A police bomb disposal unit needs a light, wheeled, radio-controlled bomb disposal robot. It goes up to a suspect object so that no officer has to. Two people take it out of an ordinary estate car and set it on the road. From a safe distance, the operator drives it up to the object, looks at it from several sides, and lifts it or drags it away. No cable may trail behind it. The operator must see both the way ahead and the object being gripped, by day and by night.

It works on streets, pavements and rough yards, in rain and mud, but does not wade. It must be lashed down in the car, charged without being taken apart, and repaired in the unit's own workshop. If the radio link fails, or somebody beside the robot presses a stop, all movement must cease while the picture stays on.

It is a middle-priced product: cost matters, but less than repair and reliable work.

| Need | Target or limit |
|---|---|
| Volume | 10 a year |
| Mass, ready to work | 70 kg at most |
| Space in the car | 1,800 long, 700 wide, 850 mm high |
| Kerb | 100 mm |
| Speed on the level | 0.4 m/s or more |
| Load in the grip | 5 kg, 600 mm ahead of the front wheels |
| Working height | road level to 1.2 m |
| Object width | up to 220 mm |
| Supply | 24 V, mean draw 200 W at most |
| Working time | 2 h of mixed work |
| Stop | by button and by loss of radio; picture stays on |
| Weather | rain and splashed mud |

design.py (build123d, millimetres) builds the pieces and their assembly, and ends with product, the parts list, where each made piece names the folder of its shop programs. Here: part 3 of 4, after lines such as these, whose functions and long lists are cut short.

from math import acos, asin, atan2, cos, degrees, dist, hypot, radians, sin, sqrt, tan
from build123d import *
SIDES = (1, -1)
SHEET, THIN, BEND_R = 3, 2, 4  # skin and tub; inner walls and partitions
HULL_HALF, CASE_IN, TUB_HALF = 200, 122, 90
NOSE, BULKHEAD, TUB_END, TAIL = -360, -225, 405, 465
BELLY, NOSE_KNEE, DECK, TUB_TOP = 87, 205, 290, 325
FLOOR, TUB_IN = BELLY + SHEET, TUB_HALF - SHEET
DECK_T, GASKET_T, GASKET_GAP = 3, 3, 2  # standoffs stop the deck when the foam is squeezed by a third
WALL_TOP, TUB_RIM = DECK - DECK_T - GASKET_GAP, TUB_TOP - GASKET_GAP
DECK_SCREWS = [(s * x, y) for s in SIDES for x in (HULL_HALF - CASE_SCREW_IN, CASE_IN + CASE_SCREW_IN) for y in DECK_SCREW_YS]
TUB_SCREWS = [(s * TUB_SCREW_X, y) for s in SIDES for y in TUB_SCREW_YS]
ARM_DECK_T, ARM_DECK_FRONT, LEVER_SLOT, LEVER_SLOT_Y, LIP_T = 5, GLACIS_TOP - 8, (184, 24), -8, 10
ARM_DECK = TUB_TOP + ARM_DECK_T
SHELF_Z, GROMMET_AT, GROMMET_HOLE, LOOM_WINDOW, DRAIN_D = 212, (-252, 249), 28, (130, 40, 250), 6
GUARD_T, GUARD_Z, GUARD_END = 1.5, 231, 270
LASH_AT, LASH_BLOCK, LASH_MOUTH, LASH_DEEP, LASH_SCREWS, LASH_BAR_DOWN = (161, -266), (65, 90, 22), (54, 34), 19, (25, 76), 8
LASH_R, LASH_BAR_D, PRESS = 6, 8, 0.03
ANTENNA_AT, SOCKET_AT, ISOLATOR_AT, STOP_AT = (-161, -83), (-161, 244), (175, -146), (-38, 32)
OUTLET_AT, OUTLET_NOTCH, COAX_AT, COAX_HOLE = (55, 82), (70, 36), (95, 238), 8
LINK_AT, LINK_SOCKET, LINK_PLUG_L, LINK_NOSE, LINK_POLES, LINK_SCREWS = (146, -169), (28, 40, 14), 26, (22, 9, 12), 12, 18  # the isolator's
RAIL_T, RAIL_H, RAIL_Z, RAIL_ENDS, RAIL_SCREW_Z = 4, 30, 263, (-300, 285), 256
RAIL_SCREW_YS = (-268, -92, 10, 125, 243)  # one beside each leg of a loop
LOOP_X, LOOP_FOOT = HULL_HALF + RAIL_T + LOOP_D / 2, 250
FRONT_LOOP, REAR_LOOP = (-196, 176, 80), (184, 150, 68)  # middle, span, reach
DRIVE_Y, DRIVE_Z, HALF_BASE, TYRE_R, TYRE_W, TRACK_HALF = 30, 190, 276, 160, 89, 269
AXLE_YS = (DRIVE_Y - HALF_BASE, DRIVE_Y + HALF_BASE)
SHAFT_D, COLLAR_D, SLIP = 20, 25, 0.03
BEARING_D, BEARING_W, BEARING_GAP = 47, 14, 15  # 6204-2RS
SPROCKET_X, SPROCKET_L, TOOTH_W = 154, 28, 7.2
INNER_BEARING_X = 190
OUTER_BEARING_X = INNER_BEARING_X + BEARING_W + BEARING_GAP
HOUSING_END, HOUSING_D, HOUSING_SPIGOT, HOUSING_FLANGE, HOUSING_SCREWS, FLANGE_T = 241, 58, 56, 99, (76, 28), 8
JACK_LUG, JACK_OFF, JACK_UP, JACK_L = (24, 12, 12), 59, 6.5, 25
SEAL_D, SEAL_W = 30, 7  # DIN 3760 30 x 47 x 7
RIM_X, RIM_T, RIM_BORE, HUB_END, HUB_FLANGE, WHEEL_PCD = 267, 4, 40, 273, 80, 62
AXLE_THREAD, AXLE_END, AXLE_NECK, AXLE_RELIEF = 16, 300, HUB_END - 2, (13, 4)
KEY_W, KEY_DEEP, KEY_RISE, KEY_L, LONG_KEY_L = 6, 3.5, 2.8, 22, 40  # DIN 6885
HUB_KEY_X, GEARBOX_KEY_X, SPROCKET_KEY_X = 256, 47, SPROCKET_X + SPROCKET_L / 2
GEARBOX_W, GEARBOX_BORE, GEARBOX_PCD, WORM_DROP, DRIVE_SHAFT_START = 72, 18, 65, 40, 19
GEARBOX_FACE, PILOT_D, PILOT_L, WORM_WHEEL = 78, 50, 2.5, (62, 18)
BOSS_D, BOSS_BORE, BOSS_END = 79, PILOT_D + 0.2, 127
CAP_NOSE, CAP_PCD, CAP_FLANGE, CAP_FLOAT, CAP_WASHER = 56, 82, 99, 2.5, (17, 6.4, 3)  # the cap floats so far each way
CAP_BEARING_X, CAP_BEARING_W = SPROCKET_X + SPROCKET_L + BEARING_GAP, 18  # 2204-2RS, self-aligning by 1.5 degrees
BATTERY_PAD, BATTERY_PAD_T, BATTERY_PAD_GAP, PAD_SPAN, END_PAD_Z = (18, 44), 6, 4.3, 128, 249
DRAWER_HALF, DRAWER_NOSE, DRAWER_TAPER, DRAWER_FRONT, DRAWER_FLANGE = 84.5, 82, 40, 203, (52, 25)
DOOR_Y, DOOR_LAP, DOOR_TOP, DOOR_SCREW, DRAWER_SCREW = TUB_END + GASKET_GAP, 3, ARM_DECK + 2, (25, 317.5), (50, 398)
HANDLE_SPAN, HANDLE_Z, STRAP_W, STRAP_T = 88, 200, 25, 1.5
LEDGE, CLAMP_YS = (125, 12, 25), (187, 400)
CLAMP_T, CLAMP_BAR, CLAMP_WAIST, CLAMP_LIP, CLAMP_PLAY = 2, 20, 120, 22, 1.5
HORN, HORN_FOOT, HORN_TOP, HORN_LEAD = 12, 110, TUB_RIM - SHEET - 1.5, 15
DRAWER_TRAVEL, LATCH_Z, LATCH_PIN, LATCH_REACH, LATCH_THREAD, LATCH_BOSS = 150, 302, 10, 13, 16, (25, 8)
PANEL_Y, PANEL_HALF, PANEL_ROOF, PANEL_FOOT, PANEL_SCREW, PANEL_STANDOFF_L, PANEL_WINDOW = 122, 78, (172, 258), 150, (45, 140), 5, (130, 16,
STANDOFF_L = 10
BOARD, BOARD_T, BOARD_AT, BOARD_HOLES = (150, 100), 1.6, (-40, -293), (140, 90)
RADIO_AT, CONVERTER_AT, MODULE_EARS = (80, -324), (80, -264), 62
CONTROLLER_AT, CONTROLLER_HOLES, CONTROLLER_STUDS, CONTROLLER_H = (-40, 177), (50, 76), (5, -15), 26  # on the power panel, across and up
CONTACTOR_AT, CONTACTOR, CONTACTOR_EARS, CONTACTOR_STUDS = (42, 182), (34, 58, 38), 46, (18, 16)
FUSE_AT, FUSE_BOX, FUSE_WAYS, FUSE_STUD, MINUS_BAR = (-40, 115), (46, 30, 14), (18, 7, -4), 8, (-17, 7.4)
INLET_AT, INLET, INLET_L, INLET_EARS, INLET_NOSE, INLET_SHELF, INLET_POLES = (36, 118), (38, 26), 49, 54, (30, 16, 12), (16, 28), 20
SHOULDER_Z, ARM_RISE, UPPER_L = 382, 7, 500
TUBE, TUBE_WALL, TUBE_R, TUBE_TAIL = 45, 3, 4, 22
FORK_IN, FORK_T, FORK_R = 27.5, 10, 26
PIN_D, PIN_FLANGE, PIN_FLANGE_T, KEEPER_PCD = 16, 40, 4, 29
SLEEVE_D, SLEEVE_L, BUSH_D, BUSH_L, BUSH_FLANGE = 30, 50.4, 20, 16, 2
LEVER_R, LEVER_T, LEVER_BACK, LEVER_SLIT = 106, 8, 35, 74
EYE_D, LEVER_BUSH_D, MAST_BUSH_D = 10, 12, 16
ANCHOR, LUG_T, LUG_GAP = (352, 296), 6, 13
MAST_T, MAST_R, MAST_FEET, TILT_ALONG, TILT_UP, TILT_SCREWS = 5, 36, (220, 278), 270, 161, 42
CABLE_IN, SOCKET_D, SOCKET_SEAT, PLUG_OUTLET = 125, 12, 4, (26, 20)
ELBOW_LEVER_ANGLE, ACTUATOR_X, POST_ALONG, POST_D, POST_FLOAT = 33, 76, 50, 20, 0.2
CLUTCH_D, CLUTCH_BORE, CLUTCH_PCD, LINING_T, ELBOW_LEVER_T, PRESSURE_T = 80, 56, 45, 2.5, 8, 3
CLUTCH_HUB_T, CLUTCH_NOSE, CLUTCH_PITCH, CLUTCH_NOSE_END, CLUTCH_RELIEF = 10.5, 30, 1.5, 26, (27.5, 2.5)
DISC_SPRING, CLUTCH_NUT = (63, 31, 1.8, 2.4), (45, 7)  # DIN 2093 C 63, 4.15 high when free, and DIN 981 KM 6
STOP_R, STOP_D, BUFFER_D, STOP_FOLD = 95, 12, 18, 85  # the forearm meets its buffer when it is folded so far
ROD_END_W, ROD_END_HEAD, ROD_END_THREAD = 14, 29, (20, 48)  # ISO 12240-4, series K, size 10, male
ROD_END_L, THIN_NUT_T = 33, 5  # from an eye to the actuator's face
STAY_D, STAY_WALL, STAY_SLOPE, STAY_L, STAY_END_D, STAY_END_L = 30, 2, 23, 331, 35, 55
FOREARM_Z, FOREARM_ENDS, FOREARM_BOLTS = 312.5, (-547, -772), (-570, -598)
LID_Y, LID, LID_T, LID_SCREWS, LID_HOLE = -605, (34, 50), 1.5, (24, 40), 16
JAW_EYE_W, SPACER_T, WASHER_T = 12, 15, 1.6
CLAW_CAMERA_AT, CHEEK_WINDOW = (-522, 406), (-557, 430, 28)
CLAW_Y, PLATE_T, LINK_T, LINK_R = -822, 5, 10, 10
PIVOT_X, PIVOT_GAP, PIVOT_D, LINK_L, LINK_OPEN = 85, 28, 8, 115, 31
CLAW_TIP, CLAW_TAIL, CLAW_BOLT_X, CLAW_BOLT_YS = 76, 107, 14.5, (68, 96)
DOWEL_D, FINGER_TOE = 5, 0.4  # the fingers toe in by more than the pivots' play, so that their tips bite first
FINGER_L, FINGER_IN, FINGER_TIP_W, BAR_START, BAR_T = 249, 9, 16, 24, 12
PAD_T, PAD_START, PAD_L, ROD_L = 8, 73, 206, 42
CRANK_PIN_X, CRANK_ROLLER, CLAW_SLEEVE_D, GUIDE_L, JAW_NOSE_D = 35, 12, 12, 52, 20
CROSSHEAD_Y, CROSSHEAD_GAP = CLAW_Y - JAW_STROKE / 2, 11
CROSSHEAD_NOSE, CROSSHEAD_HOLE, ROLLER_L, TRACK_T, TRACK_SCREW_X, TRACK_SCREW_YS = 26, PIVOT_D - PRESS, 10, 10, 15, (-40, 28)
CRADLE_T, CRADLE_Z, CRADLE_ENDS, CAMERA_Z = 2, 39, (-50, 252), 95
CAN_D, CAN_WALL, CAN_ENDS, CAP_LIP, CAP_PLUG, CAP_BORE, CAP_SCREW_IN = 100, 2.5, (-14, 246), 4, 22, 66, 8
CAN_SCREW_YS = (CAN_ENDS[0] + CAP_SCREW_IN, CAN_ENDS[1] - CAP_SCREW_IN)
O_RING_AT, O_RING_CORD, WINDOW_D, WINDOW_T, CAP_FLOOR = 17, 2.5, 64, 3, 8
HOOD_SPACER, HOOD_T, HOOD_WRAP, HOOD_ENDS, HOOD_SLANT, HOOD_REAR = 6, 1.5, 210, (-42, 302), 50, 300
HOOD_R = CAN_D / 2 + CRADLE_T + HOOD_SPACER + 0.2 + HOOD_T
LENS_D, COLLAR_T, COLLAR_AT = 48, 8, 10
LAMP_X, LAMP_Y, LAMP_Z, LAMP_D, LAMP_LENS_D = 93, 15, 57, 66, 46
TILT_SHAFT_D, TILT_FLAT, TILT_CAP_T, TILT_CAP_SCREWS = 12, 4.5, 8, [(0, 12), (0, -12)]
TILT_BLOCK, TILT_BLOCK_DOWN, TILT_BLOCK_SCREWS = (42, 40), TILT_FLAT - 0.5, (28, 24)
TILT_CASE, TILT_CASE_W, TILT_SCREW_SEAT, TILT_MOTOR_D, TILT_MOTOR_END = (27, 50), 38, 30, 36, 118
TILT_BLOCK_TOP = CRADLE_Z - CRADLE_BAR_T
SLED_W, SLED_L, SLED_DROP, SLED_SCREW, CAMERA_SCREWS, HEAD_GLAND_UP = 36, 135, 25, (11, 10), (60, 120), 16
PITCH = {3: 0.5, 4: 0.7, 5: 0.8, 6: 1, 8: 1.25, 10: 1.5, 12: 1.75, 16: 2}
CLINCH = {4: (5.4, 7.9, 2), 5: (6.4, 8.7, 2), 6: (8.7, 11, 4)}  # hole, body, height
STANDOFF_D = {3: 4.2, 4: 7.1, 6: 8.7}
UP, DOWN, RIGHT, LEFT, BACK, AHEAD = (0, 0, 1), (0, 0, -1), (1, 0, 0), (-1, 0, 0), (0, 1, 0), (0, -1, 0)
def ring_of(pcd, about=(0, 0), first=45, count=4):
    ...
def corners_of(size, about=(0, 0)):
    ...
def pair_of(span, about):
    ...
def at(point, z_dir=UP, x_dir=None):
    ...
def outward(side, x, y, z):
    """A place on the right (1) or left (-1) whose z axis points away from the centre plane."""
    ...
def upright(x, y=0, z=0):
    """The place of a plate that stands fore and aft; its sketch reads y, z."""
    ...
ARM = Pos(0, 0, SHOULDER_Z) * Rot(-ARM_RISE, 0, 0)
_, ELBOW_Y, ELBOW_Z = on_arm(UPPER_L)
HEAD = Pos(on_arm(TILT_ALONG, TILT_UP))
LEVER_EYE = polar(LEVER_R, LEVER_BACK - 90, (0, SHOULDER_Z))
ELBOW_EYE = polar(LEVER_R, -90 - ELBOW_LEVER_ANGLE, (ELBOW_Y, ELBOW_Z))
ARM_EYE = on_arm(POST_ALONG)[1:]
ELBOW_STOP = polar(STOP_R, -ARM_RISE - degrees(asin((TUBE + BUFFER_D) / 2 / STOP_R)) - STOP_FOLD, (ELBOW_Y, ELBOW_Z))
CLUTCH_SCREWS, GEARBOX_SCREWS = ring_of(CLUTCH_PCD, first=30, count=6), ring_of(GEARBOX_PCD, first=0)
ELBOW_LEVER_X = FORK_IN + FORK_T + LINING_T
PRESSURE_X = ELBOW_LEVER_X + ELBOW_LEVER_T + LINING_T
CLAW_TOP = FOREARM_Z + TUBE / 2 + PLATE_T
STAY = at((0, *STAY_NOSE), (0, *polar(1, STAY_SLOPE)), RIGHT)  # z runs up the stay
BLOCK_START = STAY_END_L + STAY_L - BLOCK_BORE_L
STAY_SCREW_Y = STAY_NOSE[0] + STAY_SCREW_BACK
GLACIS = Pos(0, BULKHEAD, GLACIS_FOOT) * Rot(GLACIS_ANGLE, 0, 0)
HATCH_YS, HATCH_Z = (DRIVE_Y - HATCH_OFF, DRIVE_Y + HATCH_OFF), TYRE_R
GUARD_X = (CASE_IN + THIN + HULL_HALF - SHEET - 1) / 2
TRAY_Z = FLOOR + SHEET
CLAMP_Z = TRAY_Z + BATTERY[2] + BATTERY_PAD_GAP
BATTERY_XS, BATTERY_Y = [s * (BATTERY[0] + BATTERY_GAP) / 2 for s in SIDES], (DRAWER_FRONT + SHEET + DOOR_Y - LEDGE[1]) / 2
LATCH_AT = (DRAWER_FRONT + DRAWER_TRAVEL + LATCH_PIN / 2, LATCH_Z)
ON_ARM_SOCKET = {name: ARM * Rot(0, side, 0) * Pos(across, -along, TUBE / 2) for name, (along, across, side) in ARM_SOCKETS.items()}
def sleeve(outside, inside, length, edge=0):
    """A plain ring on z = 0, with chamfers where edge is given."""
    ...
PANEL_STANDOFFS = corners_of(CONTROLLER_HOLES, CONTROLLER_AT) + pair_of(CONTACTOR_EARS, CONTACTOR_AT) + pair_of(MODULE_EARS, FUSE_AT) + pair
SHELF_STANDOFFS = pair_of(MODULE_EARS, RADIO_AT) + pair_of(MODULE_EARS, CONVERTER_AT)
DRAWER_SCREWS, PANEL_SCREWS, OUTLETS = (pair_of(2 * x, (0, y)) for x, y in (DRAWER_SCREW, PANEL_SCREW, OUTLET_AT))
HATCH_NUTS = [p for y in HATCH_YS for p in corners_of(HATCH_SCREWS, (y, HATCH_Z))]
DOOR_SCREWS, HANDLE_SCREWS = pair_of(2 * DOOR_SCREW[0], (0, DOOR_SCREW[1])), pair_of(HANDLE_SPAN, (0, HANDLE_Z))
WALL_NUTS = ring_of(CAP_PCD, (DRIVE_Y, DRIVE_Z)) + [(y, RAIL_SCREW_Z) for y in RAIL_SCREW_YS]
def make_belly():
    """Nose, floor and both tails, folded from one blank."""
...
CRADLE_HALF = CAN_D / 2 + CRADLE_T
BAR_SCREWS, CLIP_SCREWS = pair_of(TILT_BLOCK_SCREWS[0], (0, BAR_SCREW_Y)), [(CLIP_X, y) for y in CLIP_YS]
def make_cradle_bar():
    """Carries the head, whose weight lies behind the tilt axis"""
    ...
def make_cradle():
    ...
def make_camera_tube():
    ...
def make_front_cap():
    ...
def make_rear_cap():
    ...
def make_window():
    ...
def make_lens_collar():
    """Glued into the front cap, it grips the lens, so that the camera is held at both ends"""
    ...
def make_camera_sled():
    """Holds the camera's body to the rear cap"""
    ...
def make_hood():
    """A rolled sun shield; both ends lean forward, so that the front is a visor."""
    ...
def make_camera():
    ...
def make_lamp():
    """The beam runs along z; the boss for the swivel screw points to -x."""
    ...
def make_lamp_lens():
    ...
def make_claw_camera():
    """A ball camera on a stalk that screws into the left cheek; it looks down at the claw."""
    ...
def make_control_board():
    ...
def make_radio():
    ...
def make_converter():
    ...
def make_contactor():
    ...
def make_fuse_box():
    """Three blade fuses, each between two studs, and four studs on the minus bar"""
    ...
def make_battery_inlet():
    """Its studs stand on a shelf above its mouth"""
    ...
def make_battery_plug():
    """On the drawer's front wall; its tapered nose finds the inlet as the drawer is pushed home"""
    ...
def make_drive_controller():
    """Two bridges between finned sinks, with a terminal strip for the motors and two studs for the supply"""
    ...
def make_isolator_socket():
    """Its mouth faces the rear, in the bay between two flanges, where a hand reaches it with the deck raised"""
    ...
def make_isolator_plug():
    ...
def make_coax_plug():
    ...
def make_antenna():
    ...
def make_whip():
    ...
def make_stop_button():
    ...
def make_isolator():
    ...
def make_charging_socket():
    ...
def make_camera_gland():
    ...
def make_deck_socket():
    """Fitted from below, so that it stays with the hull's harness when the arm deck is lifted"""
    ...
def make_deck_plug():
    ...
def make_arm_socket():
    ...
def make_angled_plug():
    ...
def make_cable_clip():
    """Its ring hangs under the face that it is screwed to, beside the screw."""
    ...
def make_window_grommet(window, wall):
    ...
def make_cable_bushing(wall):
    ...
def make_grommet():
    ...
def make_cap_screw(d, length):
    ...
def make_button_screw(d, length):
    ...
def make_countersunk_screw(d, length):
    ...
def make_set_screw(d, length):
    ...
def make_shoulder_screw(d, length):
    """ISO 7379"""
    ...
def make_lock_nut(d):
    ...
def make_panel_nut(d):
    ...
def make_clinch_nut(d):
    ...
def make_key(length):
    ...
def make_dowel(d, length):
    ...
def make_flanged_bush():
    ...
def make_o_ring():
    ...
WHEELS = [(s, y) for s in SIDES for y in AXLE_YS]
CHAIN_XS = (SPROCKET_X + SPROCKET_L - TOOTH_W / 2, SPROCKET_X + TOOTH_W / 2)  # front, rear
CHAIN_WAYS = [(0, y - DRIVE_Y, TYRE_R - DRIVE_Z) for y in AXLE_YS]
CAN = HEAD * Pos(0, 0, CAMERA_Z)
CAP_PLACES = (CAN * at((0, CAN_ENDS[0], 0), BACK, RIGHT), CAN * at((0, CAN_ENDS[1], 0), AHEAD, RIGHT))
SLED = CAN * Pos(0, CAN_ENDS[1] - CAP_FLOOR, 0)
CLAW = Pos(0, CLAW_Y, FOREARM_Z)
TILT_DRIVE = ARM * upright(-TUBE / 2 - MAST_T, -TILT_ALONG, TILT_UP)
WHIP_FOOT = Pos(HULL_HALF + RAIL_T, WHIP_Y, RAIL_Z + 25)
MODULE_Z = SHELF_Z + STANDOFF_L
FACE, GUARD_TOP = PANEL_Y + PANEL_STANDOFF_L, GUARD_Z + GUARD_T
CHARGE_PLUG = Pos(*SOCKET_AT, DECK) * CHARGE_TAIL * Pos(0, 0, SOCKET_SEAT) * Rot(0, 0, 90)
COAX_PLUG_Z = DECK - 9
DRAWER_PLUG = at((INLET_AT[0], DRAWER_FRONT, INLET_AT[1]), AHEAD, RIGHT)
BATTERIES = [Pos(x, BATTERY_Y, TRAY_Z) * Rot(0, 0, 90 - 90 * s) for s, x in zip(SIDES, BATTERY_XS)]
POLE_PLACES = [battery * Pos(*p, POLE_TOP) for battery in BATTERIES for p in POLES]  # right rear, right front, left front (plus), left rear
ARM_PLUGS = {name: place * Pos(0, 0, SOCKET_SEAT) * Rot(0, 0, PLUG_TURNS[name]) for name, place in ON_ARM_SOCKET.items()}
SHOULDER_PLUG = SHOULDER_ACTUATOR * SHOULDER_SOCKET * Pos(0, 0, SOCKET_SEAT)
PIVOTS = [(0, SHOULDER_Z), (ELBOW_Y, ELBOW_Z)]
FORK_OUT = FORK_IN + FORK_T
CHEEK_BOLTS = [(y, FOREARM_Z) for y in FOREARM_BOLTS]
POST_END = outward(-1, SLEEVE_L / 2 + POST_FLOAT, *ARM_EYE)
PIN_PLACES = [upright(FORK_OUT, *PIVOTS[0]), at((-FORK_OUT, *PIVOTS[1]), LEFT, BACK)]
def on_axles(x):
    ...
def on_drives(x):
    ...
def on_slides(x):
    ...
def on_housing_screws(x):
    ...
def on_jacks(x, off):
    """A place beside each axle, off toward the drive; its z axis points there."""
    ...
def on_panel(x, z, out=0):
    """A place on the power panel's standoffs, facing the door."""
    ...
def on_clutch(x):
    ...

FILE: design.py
def round_each(places, pcd):
    return [place * Pos(*p) for place in places for p in ring_of(pcd)]


def handed(side, x, y, z=0):
    """A place in the claw; the left piece is the right one turned over."""
    return CLAW * Pos(side * x, y, z) * Rot(0, 90 - 90 * side, 0)


def on_fingers(x, y, z=0):
    """A place on each finger, from its inner pivot."""
    return [handed(s, *FINGER_PIVOTS[0]) * Rot(0, 0, -FINGER_TOE) * Pos(x, y, z) for s in SIDES]


def copies(piece, places):
    return [place * piece for place in places]


def names(piece, *numbers):
    return [f"{piece}-{n}" for n in numbers]


def run(piece, last, first=1):
    return names(piece, *range(first, last + 1))


def share(piece, each, k):
    """The k-th lot, counted from 1, of each copies."""
    return run(piece, each * k, each * (k - 1) + 1)


def put(things, way=UP, travel=80):
    return {"put": [things] if isinstance(things, str) else things, "from": list(way), "travel": travel}


def led(things, *moves):
    return {"put": [things] if isinstance(things, str) else things, "path": [list(m) for m in moves]}


def group(name, first, *steps):
    return {"group": name, "steps": [{"put": [first] if isinstance(first, str) else first}, *steps]}


def way_of(place, local=UP):
    return tuple((place * Pos(local)).position - place.position)


def point(place, *local):
    return list((place * Pos(*local)).position)


def made(material, finish, *pieces):
    return {p: {"folder": p.lower().replace(" ", "_"), "material": material, "finish": finish} for p in pieces}


def bought(name, finish=None, material=None, grams=None, *threads):
    words = {"bought": name, "finish": finish, "material": material, "grams": grams, "threads": list(threads)}
    return {k: v for k, v in words.items() if v}


def cable(d, *legs, finish="black rubber"):
    """A cable through corners, bent at 3.3 diameters; each leg is a body and the corners that lie on it."""
    corners = [(body, Vector(*p)) for body, *points in legs for p in points]
    ways = [(b[1] - a[1]).normalized() for a, b in zip(corners, corners[1:])]
    stops = [(*corners[0], ways[0])]
    for (body, here), a, b in zip(corners[1:], ways, ways[1:]):
        cut = 3.3 * d * tan(radians(a.get_angle(b)) / 2)
        stops += [(body, here - a * cut, a), (body, here + b * cut, b)] if cut > 1 else [(body, here, (a + b).normalized())]
    stops.append((*corners[-1], ways[-1]))
    return {"d": d, "finish": finish, "through": [[body, [round(v, 1) for v in p], [round(v, 3) for v in way]] for body, p, way in stops]}


def thread(male, d, start, end, pitch=None):
    return {"male": male, "d": d, "pitch": pitch or PITCH[d], "from": list(start), "to": list(end)}


def socket_thread(place):
    return thread(True, SOCKET_D, point(place, 0, 0, SOCKET_SEAT), point(place, 0, 0, SOCKET_SEAT + 8), 1)


if __name__ == "__main__":
    clinch = {d: make_clinch_nut(d) for d in CLINCH}
    wall_nut_places = [at((s * (HULL_HALF - SHEET), *p), (-s, 0, 0)) for s in SIDES for p in WALL_NUTS]
    key_places = [p * Pos(SHAFT_D / 2 - KEY_DEEP, 0, 0) for p in on_axles(SPROCKET_KEY_X) + on_axles(HUB_KEY_X) + on_drives(SPROCKET_KEY_X)]
    bearing_places = on_axles(INNER_BEARING_X) + on_axles(OUTER_BEARING_X)
    lamp_places = [HEAD * at((s * LAMP_X, LAMP_Y, LAMP_Z), AHEAD, (s, 0, 0)) for s in SIDES]
    claw_pivots, angled_plug = BASE_PIVOTS + FINGER_PIVOTS, make_angled_plug()
    pad_places = ([Pos(x, BATTERY_Y + s * PAD_SPAN / 2, CLAMP_Z - BATTERY_PAD_GAP / 2) for x in BATTERY_XS for s in SIDES]
                  + [at((x, y, END_PAD_Z), BACK) for y in (DRAWER_FRONT + SHEET + BATTERY_PAD_T / 2, DOOR_Y - LEDGE[1] - BATTERY_PAD_T / 2) for x in BATTERY_XS])
    elbow_ends = [ELBOW_ACTUATOR, ELBOW_ACTUATOR * Pos(0, 0, ELBOW_SPAN) * Rot(180, 0, 0)]
    washer, roller, crosshead = sleeve(16, 8.4, WASHER_T), sleeve(CRANK_ROLLER, PIVOT_D + 0.04, ROLLER_L), Pos(0, CROSSHEAD_Y, FOREARM_Z)

    assembly = Compound(children=[
        Location() * make_belly(),  # Belly-1
        Pos(HULL_HALF, 0, 0) * make_right_outer_wall(),  # Right outer wall-1
        Pos(-HULL_HALF, 0, 0) * make_left_outer_wall(),  # Left outer wall-1
        Pos(CASE_IN, 0, 0) * make_right_inner_wall(),  # Right inner wall-1
        Pos(-CASE_IN, 0, 0) * make_left_inner_wall(),  # Left inner wall-1
        Pos(TUB_HALF, 0, 0) * make_right_tub_wall(),  # Right tub wall-1
        Pos(-TUB_HALF, 0, 0) * make_left_tub_wall(),  # Left tub wall-1
        at((0, BULKHEAD, FLOOR), AHEAD, RIGHT) * make_bulkhead(),  # Bulkhead-1
        Pos(0, 0, SHELF_Z) * make_shelf(),  # Shelf-1
        GLACIS * make_glacis(),  # Glacis-1
        *copies(clinch[6], wall_nut_places),  # Wall nut
        *copies(make_axle_doubler(), on_slides(HULL_HALF - 2 * SHEET)),  # Axle doubler
        *copies(clinch[6], [p * Rot(180, 0, 0) for p in on_housing_screws(HULL_HALF - 2 * SHEET)]),  # Doubler nut
        *copies(make_jack_lug(), [outward(s, HULL_HALF, y + way * JACK_OFF, TYRE_R) for s in SIDES for y, way in zip(AXLE_YS, SIDES)]),  # Jack lug
        *copies(clinch[5], [at((s * (HULL_HALF - SHEET), *p), (-s, 0, 0)) for s in SIDES for p in HATCH_NUTS]),  # Hatch nut
        *copies(make_chain_hatch(), [upright(x, y, HATCH_Z) for x in (HULL_HALF, -HULL_HALF - SHEET) for y in HATCH_YS]),  # Chain hatch
        *copies(make_button_screw(5, 10), [outward(s, HULL_HALF + SHEET, *p) for s in SIDES for p in HATCH_NUTS]),  # Hatch screw
        *copies(make_chain_guard(), [Pos(s * GUARD_X, 0, GUARD_Z + GUARD_T / 2) * Rot(0, 90 - 90 * s, 0) for s in SIDES]),  # Chain guard
        *copies(clinch[4], [at((*p, GUARD_Z), DOWN) for p in pair_of(LINK_SCREWS, LINK_AT)]),  # Guard nut
        *copies(sleeve(STANDOFF_D[4], 4, SHEET + GASKET_GAP), [Pos(x, y, WALL_TOP - SHEET) for x, y in DECK_SCREWS if abs(x) > LASH_AT[0]]),  # Deck standoff
        *copies(sleeve(STANDOFF_D[4], 4, THIN + GASKET_GAP), [Pos(x, y, WALL_TOP - THIN) for x, y in DECK_SCREWS if abs(x) < LASH_AT[0]]),  # Inner standoff
        *copies(sleeve(STANDOFF_D[6], 6, SHEET + GASKET_GAP), [Pos(*p, TUB_RIM - SHEET) for p in TUB_SCREWS]),  # Tub standoff
        *copies(sleeve(STANDOFF_D[4], 4, STANDOFF_L), [Pos(*p, SHELF_Z) for p in SHELF_STANDOFFS]),  # Unit standoff
        *copies(sleeve(STANDOFF_D[3], 3, STANDOFF_L), [Pos(*p, SHELF_Z) for p in corners_of(BOARD_HOLES, BOARD_AT)]),  # Board standoff
        *copies(make_cable_bushing(THIN), [outward(s, CASE_IN, *GROMMET_AT) for s in SIDES]),  # Cable bushing
        ARM * at((0, -CABLE_IN, TUBE / 2), DOWN) * make_cable_bushing(TUBE_WALL),  # Arm bushing-1
        at((0, BULKHEAD, LOOM_WINDOW[2]), AHEAD, RIGHT) * make_window_grommet(LOOM_WINDOW, THIN),  # Window grommet-1
        outward(1, HULL_HALF - SHEET, *COAX_AT) * make_grommet(),  # Coax grommet-1
        Pos(0, 0, WALL_TOP - (GASKET_T - GASKET_GAP) / 2) * make_deck_gasket(),  # Deck gasket-1
        Pos(0, 0, DECK - DECK_T) * make_deck(),  # Deck-1
        *copies(make_button_screw(4, 8), [Pos(*p, DECK) for p in DECK_SCREWS]),  # Deck screw
        *copies(make_lashing_pocket(), [Pos(*p, DECK - DECK_T) for p in LASH_POINTS]),  # Lashing pocket
        *copies(make_dowel(LASH_BAR_D, LASH_BLOCK[0]), [at((x - LASH_BLOCK[0] / 2, y, DECK - DECK_T - LASH_BAR_DOWN), RIGHT) for x, y in LASH_POINTS]),  # Lashing bar
        *copies(make_button_screw(6, 12), [Pos(*p, DECK) for middle in LASH_POINTS for p in corners_of(LASH_SCREWS, middle)]),  # Lashing screw, thread lock
        Pos(*ANTENNA_AT, DECK) * make_antenna(),  # Command antenna-1
        WHIP_FOOT * WHIP_SEAT * make_whip(),  # Video whip-1
        *copies(make_panel_nut(12), [at((*ANTENNA_AT, DECK - DECK_T), DOWN), WHIP_FOOT * WHIP_SEAT * at((0, 0, -SHEET), DOWN)]),  # Antenna nut
        Pos(*SOCKET_AT, DECK) * make_charging_socket(),  # Charging socket-1
        Pos(*ISOLATOR_AT, DECK - DECK_T) * make_isolator(),  # Key isolator-1
        Pos(*LINK_AT, GUARD_TOP) * make_isolator_socket(),  # Isolator socket-1
        Pos(*LINK_AT, GUARD_TOP) * make_isolator_plug(),  # Isolator plug-1
        *copies(make_button_screw(4, 20), [Pos(*p, GUARD_TOP + LINK_SOCKET[2]) for p in pair_of(LINK_SCREWS, LINK_AT)]),  # Socket screw
        at((*ANTENNA_AT, COAX_PLUG_Z), DOWN) * make_coax_plug(),  # Coax plug-1
        GLACIS * Pos(*STOP_AT) * make_stop_button(),  # Emergency stop button-1
        *copies(make_panel_nut(22), [Pos(*ISOLATOR_AT, DECK), GLACIS * at((*STOP_AT, -THIN), DOWN)]),  # Switch nut
        *copies(make_deck_socket(), [Pos(*p, TUB_TOP) for p in OUTLETS]),  # Deck socket
        *copies(make_panel_nut(20), [Pos(*p, ARM_DECK) for p in OUTLETS]),  # Deck socket nut
        *copies(make_deck_plug(), [Pos(*p, ARM_DECK + 7) for p in OUTLETS]),  # Deck plug
        *copies(make_arm_socket(), ON_ARM_SOCKET.values()),  # Arm socket
        *copies(angled_plug, [*ARM_PLUGS.values(), SHOULDER_PLUG, CHARGE_PLUG]),  # Angled plug

        CAP_PLACES[1] * at((0, HEAD_GLAND_UP, -CAP_LIP), DOWN) * make_camera_gland(),  # Camera gland-1
        at((*SOCKET_AT, DECK - DECK_T), DOWN) * make_panel_nut(16),  # Socket nut-1

        *copies(make_rail_strip(), [upright(HULL_HALF, 0, RAIL_Z), upright(-HULL_HALF - RAIL_T, 0, RAIL_Z)]),  # Rail strip
        *copies(make_front_loop(), [Pos(s * LOOP_X, FRONT_LOOP[0], LOOP_FOOT) * Rot(0, 0, 90 - 90 * s) for s in SIDES]),  # Front loop
        *copies(make_rear_loop(), [Pos(s * LOOP_X, REAR_LOOP[0], LOOP_FOOT) * Rot(0, 0, 90 - 90 * s) for s in SIDES]),  # Rear loop
        WHIP_FOOT * make_whip_bracket(),  # Whip bracket-1
        *copies(make_button_screw(6, 12), [outward(s, HULL_HALF + RAIL_T, y, RAIL_SCREW_Z) for s in SIDES for y in RAIL_SCREW_YS]),  # Rail screw

        *copies(make_axle_housing(), on_axles(HULL_HALF)),  # Axle housing
        *copies(sleeve(12, 6.4, WASHER_T), on_housing_screws(HULL_HALF + FLANGE_T)),  # Housing washer
        *copies(make_cap_screw(6, 20), on_housing_screws(HULL_HALF + FLANGE_T + WASHER_T)),  # Housing screw
        *copies(make_set_screw(6, JACK_L), on_jacks(HULL_HALF + JACK_UP, HOUSING_FLANGE / 2 + JACK_L)),  # Jack screw, thread lock
        *copies(sleeve(*CAP_WASHER), round_each(on_drives(HULL_HALF + FLANGE_T), CAP_PCD)),  # Flange washer
        *copies(make_cap_screw(6, 20), round_each(on_drives(HULL_HALF + FLANGE_T + CAP_WASHER[2]), CAP_PCD)),  # Flange screw
        *copies(sleeve(BEARING_D, 29.2, BEARING_W), bearing_places),  # Bearing outer ring
        *copies(sleeve(28.6, SHAFT_D, BEARING_W), bearing_places),  # Bearing inner ring
        *copies(sleeve(BEARING_D, 29.2, CAP_BEARING_W), on_drives(CAP_BEARING_X)),  # Cap bearing outer ring
        *copies(sleeve(28.6, SHAFT_D, CAP_BEARING_W), on_drives(CAP_BEARING_X)),  # Cap bearing inner ring
        *copies(make_bearing_spacer(), on_axles(INNER_BEARING_X + BEARING_W) + on_drives(SPROCKET_X + SPROCKET_L)),  # Bearing spacer
        *copies(sleeve(BEARING_D, SEAL_D, SEAL_W), on_axles(HOUSING_END - SEAL_W - 0.5)),  # Lip seal
        *copies(make_axle(), on_axles(0)),  # Axle
        *copies(make_key(KEY_L), key_places),  # Key
        *copies(make_hub(), on_axles(0)),  # Hub
        *copies(sleeve(30, 17, 3), on_axles(HUB_END)),  # Axle washer
        *copies(make_lock_nut(AXLE_THREAD), on_axles(HUB_END + 3)),  # Axle nut
        *copies(make_rim(), on_axles(TRACK_HALF)),  # Rim
        *copies(make_tyre(), on_axles(TRACK_HALF)),  # Tyre
        *copies(make_cap_screw(8, 12), round_each(on_axles(RIM_X + RIM_T), WHEEL_PCD)),  # Wheel bolt, thread lock
        *copies(make_axle_sprocket(), [at((s * SPROCKET_KEY_X, y, TYRE_R), (s if y < DRIVE_Y else -s, 0, 0)) for s, y in WHEELS]),  # Axle sprocket
        *copies(make_drive_sprocket(), on_drives(SPROCKET_KEY_X)),  # Drive sprocket
        *copies(make_set_screw(6, 8), [p * at((SHAFT_D / 2 - KEY_DEEP + KEY_W + 8, 0, 0), RIGHT) for p in on_axles(SPROCKET_KEY_X) + on_drives(SPROCKET_KEY_X)]),  # Sprocket set screw, thread lock
        *copies(make_chain(), [at((s * x, DRIVE_Y, DRIVE_Z), RIGHT, way) for s in SIDES for x, way in zip(CHAIN_XS, CHAIN_WAYS)]),  # Chain
        *copies(make_gearmotor(), [Pos(s * (GEARBOX_FACE - GEARBOX_W / 2), DRIVE_Y, DRIVE_Z) for s in SIDES]),  # Drive gearmotor
        *copies(make_gearmotor_output(), on_drives(GEARBOX_FACE - GEARBOX_W)),  # Drive gearmotor output
        *copies(make_drive_boss(), on_drives(GEARBOX_FACE)),  # Drive boss
        *copies(make_cap_screw(6, 60), [place * Pos(*p) for place in on_drives(BOSS_END) for p in GEARBOX_SCREWS]),  # Gearbox screw
        *copies(make_drive_shaft(), on_drives(0)),  # Drive shaft
        *copies(make_key(LONG_KEY_L), [p * Pos(GEARBOX_BORE / 2 - KEY_DEEP, 0, 0) for p in on_drives(GEARBOX_KEY_X)]),  # Gearbox key
        *copies(make_drive_cap(), on_drives(HULL_HALF)),  # Drive cap

        Location() * make_battery_drawer(),  # Battery drawer-1
        *copies(clinch[5], [Pos(*p, TRAY_Z) for p in DRAWER_SCREWS]),  # Drawer nut
        *copies(make_button_screw(5, 10), [at((*p, BELLY), DOWN) for p in DRAWER_SCREWS]),  # Drawer screw
        *copies(make_drawer_horn(), [Pos(s * (DRAWER_NOSE - HORN / 2), DRAWER_FRONT, 0) for s in SIDES]),  # Drawer horn
        outward(1, TUB_HALF, *LATCH_AT) * make_latch_boss(),  # Latch boss-1
        at((TUB_HALF + LATCH_BOSS[1], *LATCH_AT), RIGHT, DOWN) * make_drawer_latch(),  # Drawer latch-1
        outward(1, TUB_HALF + LATCH_BOSS[1], *LATCH_AT) * make_panel_nut(LATCH_THREAD),  # Latch nut-1
        at((0, DOOR_Y + SHEET, 0), AHEAD, RIGHT) * make_battery_door(),  # Battery door-1
        at((0, DOOR_Y, 0), AHEAD, RIGHT) * make_door_gasket(),  # Door gasket-1
        Pos(0, DOOR_Y, CLAMP_Z) * make_door_ledge(),  # Door ledge-1
        *copies(make_button_screw(5, 12), [at((x, DOOR_Y + SHEET, z), BACK) for x, z in DOOR_SCREWS]),  # Door screw
        at((0, DOOR_Y + SHEET, HANDLE_Z), BACK, RIGHT) * make_drawer_handle(),  # Drawer handle-1
        *copies(make_button_screw(5, 12), [at((x, DOOR_Y, z), AHEAD) for x, z in HANDLE_SCREWS]),  # Handle screw
        *copies(clinch[4], [at((*p, CLAMP_Z - SHEET), DOWN) for p in CLAMP_SCREWS[:3]] + [at((x, DRAWER_FRONT + SHEET, z), BACK) for x, z in pair_of(INLET_EARS, INLET_AT)]),  # Front wall nut
        *copies(make_battery(), BATTERIES),  # Battery
        *copies(pole_cap(16, 12), [POLE_PLACES[k] for k in (0, 1, 3)]),  # Pole cap
        POLE_PLACES[2] * pole_cap(22, 17),  # Pole fuse-1
        *copies(make_battery_pad(), pad_places),  # Battery pad
        Pos(0, BATTERY_Y, CLAMP_Z) * make_battery_clamp(),  # Battery clamp-1
        Pos(0, 0, CLAMP_Z) * make_carrying_strap(),  # Carrying strap-1
        *copies(make_button_screw(4, 10), [Pos(*p, CLAMP_Z + CLAMP_T) for p in CLAMP_SCREWS]),  # Clamp screw, thread lock
        DRAWER_PLUG * make_battery_plug(),  # Battery plug-1
        *copies(make_button_screw(4, 8), [DRAWER_PLUG * Pos(*p, 2) for p in pair_of(INLET_EARS, (0, 0))]),  # Plug screw
        Location() * make_power_panel(),  # Power panel-1
        *copies(clinch[5], [Pos(*p, TRAY_Z) for p in PANEL_SCREWS]),  # Panel nut
        *copies(make_button_screw(5, 10), [at((*p, BELLY), DOWN) for p in PANEL_SCREWS]),  # Panel screw
        *copies(sleeve(STANDOFF_D[4], 4, PANEL_STANDOFF_L), [on_panel(*p, -PANEL_STANDOFF_L) for p in PANEL_STANDOFFS]),  # Panel standoff
        at((0, PANEL_Y + SHEET, PANEL_WINDOW[2]), AHEAD, RIGHT) * make_window_grommet(PANEL_WINDOW, SHEET),  # Panel grommet-1
        on_panel(*CONTROLLER_AT) * make_drive_controller(),  # Drive controller-1
        on_panel(*CONTACTOR_AT) * make_contactor(),  # Contactor-1
        on_panel(*FUSE_AT) * make_fuse_box(),  # Fuse box-1
        on_panel(*INLET_AT) * make_battery_inlet(),  # Battery inlet-1
        Pos(*RADIO_AT, MODULE_Z) * make_radio(),  # Radio-1
        Pos(*CONVERTER_AT, MODULE_Z) * make_converter(),  # Converter-1
        *copies(make_button_screw(4, 8), [on_panel(*p, 2) for p in PANEL_STANDOFFS] + [Pos(*p, MODULE_Z + 2) for p in SHELF_STANDOFFS]),  # Unit screw
        Pos(*BOARD_AT, MODULE_Z) * make_control_board(),  # Control board-1
        *copies(make_cap_screw(3, 8), [Pos(*p, MODULE_Z + BOARD_T) for p in corners_of(BOARD_HOLES, BOARD_AT)]),  # Board screw

        Pos(0, 0, TUB_TOP) * make_arm_deck(),  # Arm deck-1
        Pos(0, 0, TUB_RIM - (GASKET_T - GASKET_GAP) / 2) * make_arm_deck_gasket(),  # Arm deck gasket-1
        *copies(make_button_screw(6, 10), [Pos(*p, ARM_DECK) for p in TUB_SCREWS]),  # Arm deck screw
        *copies(make_slot_lip(), [Pos(s * LEVER_SLOT[1] / 2, LEVER_SLOT_Y, ARM_DECK) for s in SIDES]),  # Slot lip
        *copies(make_shoulder_bracket(), [upright(x, 0, SHOULDER_Z) for x in (FORK_IN, -FORK_OUT)]),  # Shoulder bracket
        Location() * make_anchor_clevis(),  # Anchor clevis-1
        SHOULDER_ACTUATOR * make_shoulder_actuator(),  # Shoulder actuator-1
        SHOULDER_ACTUATOR * Pos(0, 0, SHOULDER_SPAN) * make_shoulder_rod(),  # Shoulder actuator rod-1
        *copies(make_shoulder_screw(EYE_D, LUG_GAP + 2 * LUG_T), [outward(-1, LUG_GAP / 2 + LUG_T, *p) for p in (ANCHOR, LEVER_EYE)]),  # Eye bolt
        *copies(make_lock_nut(8), [outward(1, LUG_GAP / 2 + LUG_T, *p) for p in (ANCHOR, LEVER_EYE)]),  # Eye nut
        ARM * make_upper_arm(),  # Upper arm-1
        ARM * upright(-LEVER_T / 2) * make_arm_lever(),  # Arm lever-1
        upright(-LEVER_T / 2, *LEVER_EYE) * sleeve(LEVER_BUSH_D + PRESS, EYE_D, LEVER_T),  # Lever bush-1
        *copies(make_pivot_sleeve(), [upright(-SLEEVE_L / 2, *p) for p in (*PIVOTS, ARM_EYE)]),  # Pivot sleeve
        *copies(make_flanged_bush(), [outward(s, SLEEVE_L / 2, *p) for p in PIVOTS for s in SIDES]),  # Pivot bush
        *copies(make_pivot_pin(), PIN_PLACES),  # Pivot pin
        *copies(make_button_screw(5, 12), [place * Pos(*p, PIN_FLANGE_T) for place in PIN_PLACES for p in pair_of(KEEPER_PCD, (0, 0))]),  # Keeper screw, thread lock
        *copies(make_mast_plate(), [ARM * upright(x) for x in (TUBE / 2, -TUBE / 2 - MAST_T)]),  # Mast plate
        *copies(sleeve(MAST_BUSH_D + PRESS, TILT_SHAFT_D, MAST_T), [HEAD * outward(s, TUBE / 2, 0, 0) for s in SIDES]),  # Mast bush
        outward(1, SLEEVE_L / 2, *ARM_EYE) * make_arm_post(),  # Arm post-1
        POST_END * sleeve(24, 8.4, 2),  # Post washer-1
        POST_END * Pos(0, 0, 2) * make_button_screw(8, 16),  # Post screw, thread lock-1
        on_clutch(FORK_OUT) * make_clutch_hub(),  # Clutch hub-1
        *copies(make_cap_screw(5, 20), [on_clutch(FORK_OUT + CLUTCH_HUB_T) * Pos(*p) for p in CLUTCH_SCREWS]),  # Clutch screw, thread lock
        *copies(sleeve(CLUTCH_D, CLUTCH_BORE + 1, LINING_T), [on_clutch(x) for x in (FORK_OUT, PRESSURE_X - LINING_T)]),  # Clutch lining
        on_clutch(ELBOW_LEVER_X) * make_elbow_lever(),  # Elbow lever-1
        on_clutch(PRESSURE_X) * make_pressure_plate(),  # Pressure plate-1
        on_clutch(PRESSURE_X + PRESSURE_T) * make_disc_spring(),  # Disc spring-1
        on_clutch(PRESSURE_X + PRESSURE_T + DISC_SPRING[3]) * make_clutch_nut(),  # Clutch nut, thread lock-1
        outward(1, ELBOW_LEVER_X + ELBOW_LEVER_T, *ELBOW_EYE) * make_elbow_post(),  # Elbow post-1
        at((ELBOW_LEVER_X, *ELBOW_EYE), LEFT) * make_countersunk_screw(8, 20),  # Lever screw, thread lock-1
        upright(-FORK_OUT, *ELBOW_STOP) * make_dowel(STOP_D, 2 * FORK_OUT),  # Stop pin-1
        upright(-FORK_IN, *ELBOW_STOP) * sleeve(BUFFER_D, STOP_D, 2 * FORK_IN),  # Elbow buffer-1
        ELBOW_ACTUATOR * make_elbow_actuator(),  # Elbow actuator-1
        ELBOW_ACTUATOR * Pos(0, 0, ELBOW_SPAN) * make_elbow_rod(),  # Elbow actuator rod-1
        *copies(make_rod_end(), elbow_ends),  # Rod end
        *copies(make_panel_nut(10), [p * Pos(0, 0, ROD_END_L - THIN_NUT_T) for p in elbow_ends]),  # Rod end nut
        *copies(sleeve(15, 5.3, 1.2), [outward(1, ACTUATOR_X + ROD_END_W / 2 + POST_FLOAT, *p) for p in (ELBOW_EYE, ARM_EYE)]),  # Eye washer
        *copies(make_button_screw(5, 10), [outward(1, ACTUATOR_X + ROD_END_W / 2 + POST_FLOAT + 1.2, *p) for p in (ELBOW_EYE, ARM_EYE)]),  # Eye screw, thread lock

        *copies(make_elbow_cheek(), [upright(x, ELBOW_Y, ELBOW_Z) for x in (FORK_IN, -FORK_OUT)]),  # Elbow cheek
        *copies(make_cheek_packer(), [upright(x, sum(FOREARM_BOLTS) / 2, FOREARM_Z) for x in (TUBE / 2, -FORK_IN)]),  # Cheek packer
        *copies(washer, [outward(s, FORK_OUT, *p) for s in SIDES for p in CHEEK_BOLTS]),  # Cheek washer
        *copies(make_cap_screw(8, 90), [outward(-1, FORK_OUT + WASHER_T, *p) for p in CHEEK_BOLTS]),  # Cheek bolt
        *copies(make_lock_nut(8), [outward(1, FORK_OUT + WASHER_T, *p) for p in CHEEK_BOLTS]),  # Cheek nut
        STAY * Pos(0, 0, BLOCK_START) * make_elbow_block(),  # Elbow block-1
        STAY * Pos(0, 0, STAY_END_L) * make_stay(),  # Stay-1
        STAY * make_stay_end(),  # Stay end-1
        at((0, STAY_SCREW_Y, CLAW_TOP - PLATE_T), DOWN) * make_button_screw(8, 16),  # Stay screw, thread lock-1
        outward(-1, FORK_OUT, *CLAW_CAMERA_AT) * make_claw_camera(),  # Claw camera-1
        CLAW * make_forearm(),  # Forearm-1
        Pos(0, LID_Y, FOREARM_Z + TUBE / 2) * make_forearm_lid(),  # Forearm lid-1
        *copies(make_button_screw(4, 6), [Pos(*p, FOREARM_Z + TUBE / 2 + LID_T) for p in corners_of(LID_SCREWS, (0, LID_Y))]),  # Lid screw
        at((0, FOREARM_ENDS[0], FOREARM_Z), AHEAD, RIGHT) * make_forearm_grommet(),  # Forearm grommet-1
        CLAW * at((0, sum(CLAW_BOLT_YS) / 2 + GUIDE_L / 2, 0), AHEAD, RIGHT) * make_actuator_guide(),  # Actuator guide-1
        at((0, FOREARM_BOLTS[1], FOREARM_Z), AHEAD, RIGHT) * make_jaw_actuator(),  # Jaw actuator-1
        Pos(0, FOREARM_BOLTS[1], FOREARM_Z) * make_actuator_fork(),  # Actuator fork-1
        at((0, CROSSHEAD_Y, FOREARM_Z), AHEAD, RIGHT) * make_jaw_rod(),  # Jaw actuator rod-1
        CLAW * Pos(0, 0, TUBE / 2) * make_claw_plate(),  # Claw plate-1
        CLAW * Pos(0, 0, -TUBE / 2 - PLATE_T) * make_lower_claw_plate(),  # Lower claw plate-1
        CLAW * Pos(0, 0, -TUBE / 2) * make_crosshead_track(),  # Crosshead track-1
        *copies(make_button_screw(5, 12), [CLAW * at((*p, -TUBE / 2 - PLATE_T), DOWN) for p in TRACK_SCREWS]),  # Track screw, thread lock
        *copies(make_cap_screw(5, 65), [CLAW * at((*p, -TUBE / 2 - PLATE_T), DOWN) for p in CLAW_BOLTS]),  # Claw bolt
        *copies(make_lock_nut(5), [CLAW * Pos(*p, TUBE / 2 + PLATE_T) for p in CLAW_BOLTS]),  # Claw nut
        *copies(make_dowel(DOWEL_D, TUBE + 2 * PLATE_T), [CLAW * Pos(*p, -TUBE / 2 - PLATE_T) for p in CLAW_DOWELS]),  # Claw dowel
        *copies(make_crosshead_plate(), [crosshead * Pos(0, 0, z) for z in (CROSSHEAD_GAP / 2, -CROSSHEAD_GAP / 2 - PLATE_T)]),  # Crosshead plate
        *copies(make_dowel(PIVOT_D, 22), [crosshead * Pos(*p, -11) for p in CRANK_PINS]),  # Crosshead pin
        *copies(make_dowel(PIVOT_D, 32), [crosshead * Pos(*p, 1 - TUBE / 2) for p in GUIDE_PINS]),  # Guide pin
        *copies(roller, [crosshead * Pos(*p, -ROLLER_L / 2) for p in CRANK_PINS]),  # Crank roller
        *copies(roller, [crosshead * Pos(*p, 1.5 - TUBE / 2) for p in GUIDE_PINS]),  # Guide roller
        *copies(make_claw_crank(), [handed(s, PIVOT_X, 0) for s in SIDES]),  # Claw crank
        *copies(make_claw_link(), [handed(s, PIVOT_X + PIVOT_GAP, 0) for s in SIDES]),  # Claw link
        *copies(make_claw_sleeve(), [CLAW * Pos(*p) for p in claw_pivots]),  # Claw sleeve
        *copies(make_shoulder_screw(PIVOT_D, TUBE + 2 * PLATE_T), [CLAW * Pos(*p, TUBE / 2 + PLATE_T) for p in claw_pivots]),  # Claw pivot
        *copies(make_lock_nut(6), [CLAW * at((*p, -TUBE / 2 - PLATE_T), DOWN) for p in claw_pivots]),  # Pivot nut
        *copies(make_finger_plate(), [p * Pos(0, 0, s * (TUBE + PLATE_T) / 2) for p in on_fingers(0, 0) for s in SIDES]),  # Finger plate
        *copies(make_finger_bar(), on_fingers(BAR_T / 2 - FINGER_IN, -FINGER_L)),  # Finger bar
        *copies(make_rod_tip(), [p * Rot(90, 0, 0) for p in on_fingers(BAR_T / 2 - FINGER_IN, -FINGER_L)]),  # Rod tip
        *copies(make_finger_pad(), [p * upright(0) for p in on_fingers(-FINGER_IN - PAD_T / 2, -PAD_START - PAD_L / 2)]),  # Finger pad

        TILT_DRIVE * make_tilt_gearmotor(),  # Tilt gearmotor-1
        HEAD * upright(-TUBE / 2 - MAST_T) * make_tilt_shaft(),  # Tilt gearmotor shaft-1
        *copies(make_cap_screw(5, 35), [TILT_DRIVE * at((*p, -TILT_SCREW_SEAT), DOWN) for p in corners_of((TILT_SCREWS, TILT_SCREWS))]),  # Tilt motor screw
        HEAD * make_tilt_block(),  # Tilt block-1
        HEAD * Pos(0, 0, -TILT_FLAT - TILT_CAP_T) * make_tilt_cap(),  # Tilt cap-1
        *copies(make_cap_screw(6, 20), [HEAD * at((*p, -TILT_FLAT - TILT_CAP_T), DOWN) for p in TILT_CAP_SCREWS]),  # Tilt cap screw, thread lock
        HEAD * make_cradle(),  # Cradle-1
        HEAD * Pos(0, 0, TILT_BLOCK_TOP) * make_cradle_bar(),  # Cradle bar-1
        *copies(make_button_screw(5, 20), [HEAD * Pos(*p, CRADLE_Z + CRADLE_T) for p in corners_of(TILT_BLOCK_SCREWS)]),  # Cradle screw, thread lock
        *copies(make_button_screw(5, 12), [HEAD * Pos(*p, CRADLE_Z + CRADLE_T) for p in BAR_SCREWS]),  # Bar screw, thread lock
        *copies(make_cable_clip(), [HEAD * at((*p, TILT_BLOCK_TOP), DOWN) for p in CLIP_SCREWS]),  # Cable clip
        *copies(make_button_screw(5, 10), [HEAD * at((*p, TILT_BLOCK_TOP - 2), DOWN) for p in CLIP_SCREWS]),  # Clip screw
        *copies(make_lamp(), lamp_places),  # Lamp
        *copies(make_lamp_lens(), lamp_places),  # Lamp lens
        *copies(make_button_screw(6, 12), [HEAD * at((s * CAN_D / 2, LAMP_Y, LAMP_Z), (-s, 0, 0)) for s in SIDES]),  # Lamp screw, thread lock
        CAP_PLACES[0] * make_camera_tube(),  # Camera tube-1
        CAP_PLACES[0] * make_front_cap(),  # Front cap-1
        CAP_PLACES[1] * make_rear_cap(),  # Rear cap-1
        *copies(make_o_ring(), [p * Pos(0, 0, O_RING_AT) for p in CAP_PLACES]),  # Cap seal
        CAP_PLACES[0] * make_window(),  # Window-1
        CAP_PLACES[0] * Pos(0, 0, COLLAR_AT) * make_lens_collar(),  # Lens collar-1
        SLED * make_camera_sled(),  # Camera sled-1
        SLED * make_camera(),  # Camera-1

        *copies(make_button_screw(4, 8), [SLED * at((s * SLED_SCREW[0], -CRADLE_T, -SLED_SCREW[1]), AHEAD) for s in SIDES] + [SLED * at((0, -y, -SLED_DROP - CRADLE_T), DOWN) for y in CAMERA_SCREWS]),  # Sled screw
        *copies(sleeve(10, 5.3, HOOD_SPACER), [CAN * outward(s, CRADLE_HALF, y, 0) for s in SIDES for y in CAN_SCREW_YS]),  # Hood spacer
        CAN * make_hood(),  # Hood-1
        *copies(make_button_screw(5, 20), [CAN * outward(s, HOOD_R, y, 0) for s in SIDES for y in CAN_SCREW_YS]),  # Hood screw
    ])

    YELLOW, BLACK, BARE, DARK, ZINC = "#f0b90b paint", "#17171a paint", "aluminium", "blackened steel", "zinc steel"
    SHEET_AL, PLATE_AL = "aluminium 5052-H32", "aluminium 6061-T6"
    DRIVE_UNIT = "geared DC motor 24 V 250 W, 0.8 N m at 3000 rpm, worm 50:1, 24 N m at 60 rpm on its hollow shaft 18, with spring brake, encoder and suppression capacitors"
    SHOULDER_UNIT = "linear actuator 24 V 2500 N, 150 stroke, 10 mm/s, self-locking screw, end switches and potentiometer"
    ELBOW_UNIT = "in-line linear actuator 24 V 1200 N, 150 stroke, 10 mm/s, self-locking screw, end switches and potentiometer"
    JAW_UNIT = "in-line linear actuator 24 V 600 N, 70 stroke, 14 mm/s, self-locking screw, end switches and potentiometer"
    TILT_UNIT = "geared DC motor 24 V 15 W, worm drive, 12 N m, 20 at the peak, 2.5 rpm, shaft 12 with a flat, with end switches and potentiometer"
    CAP_BEARING, LINK_UNIT = "self-aligning ball bearing 2204-2RS, 20 x 47 x 18", "latching plug and socket, two shrouded poles, 75 A, keyed"
    WHEEL_UNIT, LAMP_UNIT = "pneumatic wheel 3.50-6, 89 wide, stud tread, four-bolt steel rim", "halogen spot lamp 24 V 20 W"

    # Thread lock goes on both rod tips and on every screw that has no nylon-insert nut; only some of their names say so
    pieces = {
        **made(SHEET_AL, YELLOW, "Belly", "Right outer wall", "Left outer wall", "Right inner wall", "Left inner wall", "Right tub wall", "Left tub wall", "Bulkhead", "Shelf", "Glacis", "Deck",
               "Chain guard", "Chain hatch", "Battery drawer", "Battery door", "Cradle", "Axle doubler", "Forearm lid"),
        **made(PLATE_AL, YELLOW, "Drawer horn", "Door ledge", "Latch boss", "Jack lug", "Arm deck", "Shoulder bracket", "Anchor clevis", "Forearm", "Claw plate", "Lower claw plate", "Crosshead track", "Claw crank",
               "Claw link", "Finger plate", "Finger bar"),
        **made(PLATE_AL, BLACK, "Upper arm", "Arm lever", "Pivot sleeve", "Mast plate", "Stay", "Stay end", "Elbow block", "Elbow cheek"),
        **made(PLATE_AL, BLACK, "Lashing pocket", "Axle housing", "Drive boss", "Drive cap", "Cheek packer", "Tilt block", "Cradle bar", "Camera tube", "Front cap", "Rear cap"),
        **made(PLATE_AL, BARE, "Actuator guide", "Actuator fork"),
        **made(PLATE_AL, "black anodised aluminium", "Elbow lever", "Clutch hub"),
        **made(SHEET_AL, BARE, "Battery clamp", "Power panel", "Camera sled"),
        **made(SHEET_AL, "#a4adbb paint", "Hood"),
        **made("mild steel S235", YELLOW, "Rail strip", "Front loop", "Rear loop", "Whip bracket"),
        **made("steel C45", ZINC, "Axle", "Hub", "Drive shaft", "Bearing spacer", "Tilt cap", "Crosshead plate"),
        **made("stainless steel 303", "stainless steel", "Pivot pin", "Rod tip"),
        **made("stainless steel 304", "stainless steel", "Pressure plate"),
        **made("alloy steel 42CrMo4", ZINC, "Arm post", "Elbow post"),
        **made("phosphor bronze", "bronze", "Claw sleeve"),
        **made("rubber EPDM", "black rubber", "Lens collar", "Forearm grommet"),
        **made("foam", "black foam", "Deck gasket", "Arm deck gasket", "Door gasket", "Battery pad", "Slot lip"),
        **made("rubber NBR", "#16301f rubber", "Finger pad"),
        **made("acrylic", "clear", "Window"),
        **made("FR4", "green plastic", "Control board"),
        **{p: bought("CLINCH M6") for p in ("Wall nut", "Doubler nut")}, **{p: bought("CLINCH M5") for p in ("Drawer nut", "Hatch nut", "Panel nut")}, **{p: bought("CLINCH M4") for p in ("Front wall nut", "Guard nut")},
        **{p: bought("STANDOFF M4x5") for p in ("Deck standoff", "Panel standoff")}, "Inner standoff": bought("STANDOFF M4x4"), "Tub standoff": bought("STANDOFF M6x5"),
        "Unit standoff": bought("STANDOFF M4x10"), "Board standoff": bought("STANDOFF M3x10"),
        "Deck screw": bought("ISO7380 M4x8", YELLOW), "Arm deck screw": bought("ISO7380 M6x10", YELLOW), "Rail screw": bought("ISO7380 M6x12"),
        **{p: bought("ISO7380 M6x12", DARK) for p in ("Lashing screw, thread lock", "Lamp screw, thread lock")},
        **{p: bought("ISO7380 M5x12") for p in ("Door screw", "Handle screw", "Track screw, thread lock", "Keeper screw, thread lock", "Bar screw, thread lock")},
        **{p: bought("ISO7380 M5x10") for p in ("Drawer screw", "Panel screw", "Hatch screw", "Clip screw", "Eye screw, thread lock")},
        **{p: bought("ISO7380 M5x20") for p in ("Hood screw", "Cradle screw, thread lock")},
        **{p: bought("ISO7380 M4x8") for p in ("Unit screw", "Sled screw", "Plug screw")}, "Clamp screw, thread lock": bought("ISO7380 M4x10"),
        **{p: bought("ISO7380 M8x16") for p in ("Stay screw, thread lock", "Post screw, thread lock")}, "Lever screw, thread lock": bought("ISO10642 M8x20"),
        **{p: bought("ISO7040 M8", DARK) for p in ("Eye nut", "Cheek nut")}, "Rod end nut": bought("ISO4035 M10"), "Lid screw": bought("ISO7380 M4x6"), "Socket screw": bought("ISO7380 M4x20"),
        **{p: bought("ISO4762 M6x20") for p in ("Housing screw", "Flange screw", "Tilt cap screw, thread lock")}, "Housing washer": bought("ISO7089 M6"), "Cheek washer": bought("ISO7089 M8", DARK),
        "Clutch screw, thread lock": bought("ISO4762 M5x20", DARK), "Gearbox screw": bought("ISO4762 M6x60"), "Wheel bolt, thread lock": bought("ISO4762 M8x12"), "Board screw": bought("ISO4762 M3x8"),
        "Cheek bolt": bought("ISO4762 M8x90", DARK), "Claw bolt": bought("ISO4762 M5x65", DARK), "Tilt motor screw": bought("ISO4762 M5x35", DARK),
        "Sprocket set screw, thread lock": bought("ISO4026 M6x8"), "Jack screw, thread lock": bought("ISO4026 M6x25"),
        "Axle nut": bought("ISO7040 M16"), "Claw nut": bought("ISO7040 M5"), "Pivot nut": bought("ISO7040 M6"), "Axle washer": bought("ISO7089 M16"),
        "Eye washer": bought("large washer DIN 9021 5.3 x 15", ZINC, "steel"), "Post washer": bought("large washer DIN 9021 8.4 x 24", ZINC, "steel"),
        "Flange washer": bought("thick washer DIN 7349 6.4 x 17 x 3", ZINC, "steel"), "Stop pin": bought("ISO2338 12x75"),
        "Elbow buffer": bought("rubber buffer sleeve 12 x 18 x 55", "black rubber", "rubber EPDM"),
        "Clutch lining": bought("organic friction lining 80 x 57 x 2.5, friction 0.38", "dark grey plastic", "phenolic laminate", 10),
        "Disc spring": bought("disc spring DIN 2093 C 63 x 31 x 1.8, free height 4.15, 4240 N", DARK, "spring steel"),
        "Clutch nut, thread lock": bought("slotted nut DIN 981 KM 6, 30 x 1.5", DARK, "steel", None, thread(False, CLUTCH_NOSE, (0, 0, 0), (0, 0, CLUTCH_NUT[1]), CLUTCH_PITCH)),
        "Lashing bar": bought("hardened dowel pin ISO 8734 8 x 65", "steel", "steel"), "Crosshead pin": bought("ISO2338 8x22"), "Guide pin": bought("ISO2338 8x32"), "Claw dowel": bought("ISO2338 5x55"),
        "Drawer handle": bought("bow handle 10 x 88, tapped M5", BLACK, "aluminium", None, *(thread(False, 5, (*p, 0), (*p, 12)) for p in pair_of(HANDLE_SPAN, (0, 0)))),
        "Eye bolt": bought("shoulder screw ISO 7379 10 x 25", DARK, "steel", None, thread(True, 8, (0, 0, -25), (0, 0, -38))),
        "Claw pivot": bought("shoulder screw ISO 7379 8 x 55", DARK, "steel", None, thread(True, 6, (0, 0, -55), (0, 0, -66))),
        "Key": bought("parallel key DIN 6885 A 6 x 6 x 22", "steel", "steel"), "Gearbox key": bought("parallel key DIN 6885 A 6 x 6 x 40", "steel", "steel"),
        "Bearing outer ring": bought("BEARING 6204"), "Bearing inner ring": bought("BEARING 6204"),
        "Cap bearing outer ring": bought(CAP_BEARING, "steel", "steel", 95), "Cap bearing inner ring": bought(CAP_BEARING, "steel", "steel", 45),
        "Lip seal": bought("shaft seal DIN 3760 30 x 47 x 7", "black rubber", "rubber NBR", 14),
        "Cap seal": bought("ORING 91x2.5"), "Camera gland": bought("GLAND M16"),
        "Deck socket": bought("sealed round socket, 17 poles, 8 A, keyed, rear mounting 20 x 1.5", "nickel", "brass", 45, thread(True, 20, (0, 0, 0), (0, 0, 22), 1.5)),
        "Deck plug": bought("sealed round plug, 17 poles, 8 A, keyed, with a gland for three cables", "black plastic", "PA6", 60, thread(False, 20, (0, 0, 0), (0, 0, 10), 1.5)),
        "Arm socket": bought("sealed round socket 12 x 1, five poles, keyed, IEC 61076-2", "nickel", "brass", 12, thread(True, SOCKET_D, (0, 0, 0), (0, 0, -8), 1), socket_thread(Location())),
        "Angled plug": bought("sealed angled plug 12 x 1, five poles, 12 A, keyed, IEC 61076-2", "black plastic", "PA6", 18, thread(False, SOCKET_D, (0, 0, 0), (0, 0, 8), 1)),
        "Cable clip": bought("P-clip for a bundle of 10", "black plastic", "PA6"),
        "Isolator socket": bought(LINK_UNIT, "red plastic", "PA6", 40), "Isolator plug": bought(LINK_UNIT, "red plastic", "PA6", 40),
        "Coax plug": bought("threaded coaxial plug, 50 ohms", "nickel", "brass", 12, thread(False, 12, (0, 0, 0), (0, 0, 5), 1)),
        "Panel grommet": bought("oblong rubber grommet for a 130 x 16 hole", "black rubber", "rubber EPDM"),
        "Window grommet": bought("oblong rubber grommet for a 130 x 40 hole", "black rubber", "rubber EPDM"),
        "Carrying strap": bought("strap handle 25 x 225 with sliding end caps", "black plastic", "PVC", 40),
        "Drawer latch": bought("spring latch 16 x 1.5 with bevelled pin 10 and pull knob", DARK, "steel", 60, thread(True, LATCH_THREAD, (0, 0, THIN_NUT_T + 2), (0, 0, -LATCH_BOSS[1] - SHEET), 1.5)),
        "Pole cap": bought("cable lug 10 mm2 with screw and insulating cover", "black rubber", "PA6", 15, thread(True, 5, (0, 0, 0), (0, 0, -8))),
        "Pole fuse": bought("battery terminal fuse 60 A 58 V with screw and insulating cover", "red plastic", "PA6", 40, thread(True, 5, (0, 0, 0), (0, 0, -8))),
        "Battery plug": bought("self-aligning drawer plug, two shrouded poles, 75 A, keyed", "black plastic", "PA6", 50),
        "Battery inlet": bought("self-aligning drawer socket, two poles, 75 A, keyed", "black plastic", "PA6", 60),
        "Deck socket nut": bought("panel nut 20 x 1.5", "nickel", "brass", None, thread(False, 20, (0, 0, 0), (0, 0, 5), 1.5)),
        **{p: bought(f"snap-in cable bushing for a 28 hole in a wall of {t}", "black plastic", "PA6") for p, t in (("Cable bushing", THIN), ("Arm bushing", TUBE_WALL))},
        "Coax grommet": bought("push-in rubber grommet 3 x 8 x 3", "black rubber", "rubber EPDM"),
        "Hood spacer": bought("spacer 5.3 x 10 x 6", BARE, "aluminium"),
        "Pivot bush": bought("flanged bronze bush 16 x 20 x 16", "bronze", "sintered bronze"),
        "Lever bush": bought("wrapped bush 10 x 12 x 8, bronze backed, PTFE lined, ISO 3547", "bronze", "phosphor bronze"),  # 31 MPa at the actuator's full thrust; it bears 140
        "Mast bush": bought("bronze bush 12 x 16 x 5", "bronze", "sintered bronze"),
        **{p: bought("bronze bush 8 x 12 x 10", "bronze", "sintered bronze") for p in ("Crank roller", "Guide roller")},
        "Antenna nut": bought("panel nut 12 x 1", "brass", "brass", None, thread(False, 12, (0, 0, 0), (0, 0, 5), 1)),
        **{p: bought("panel nut 16 x 1.5", "nickel", "brass", None, thread(False, 16, (0, 0, 0), (0, 0, 5), 1.5)) for p in ("Socket nut", "Latch nut")},
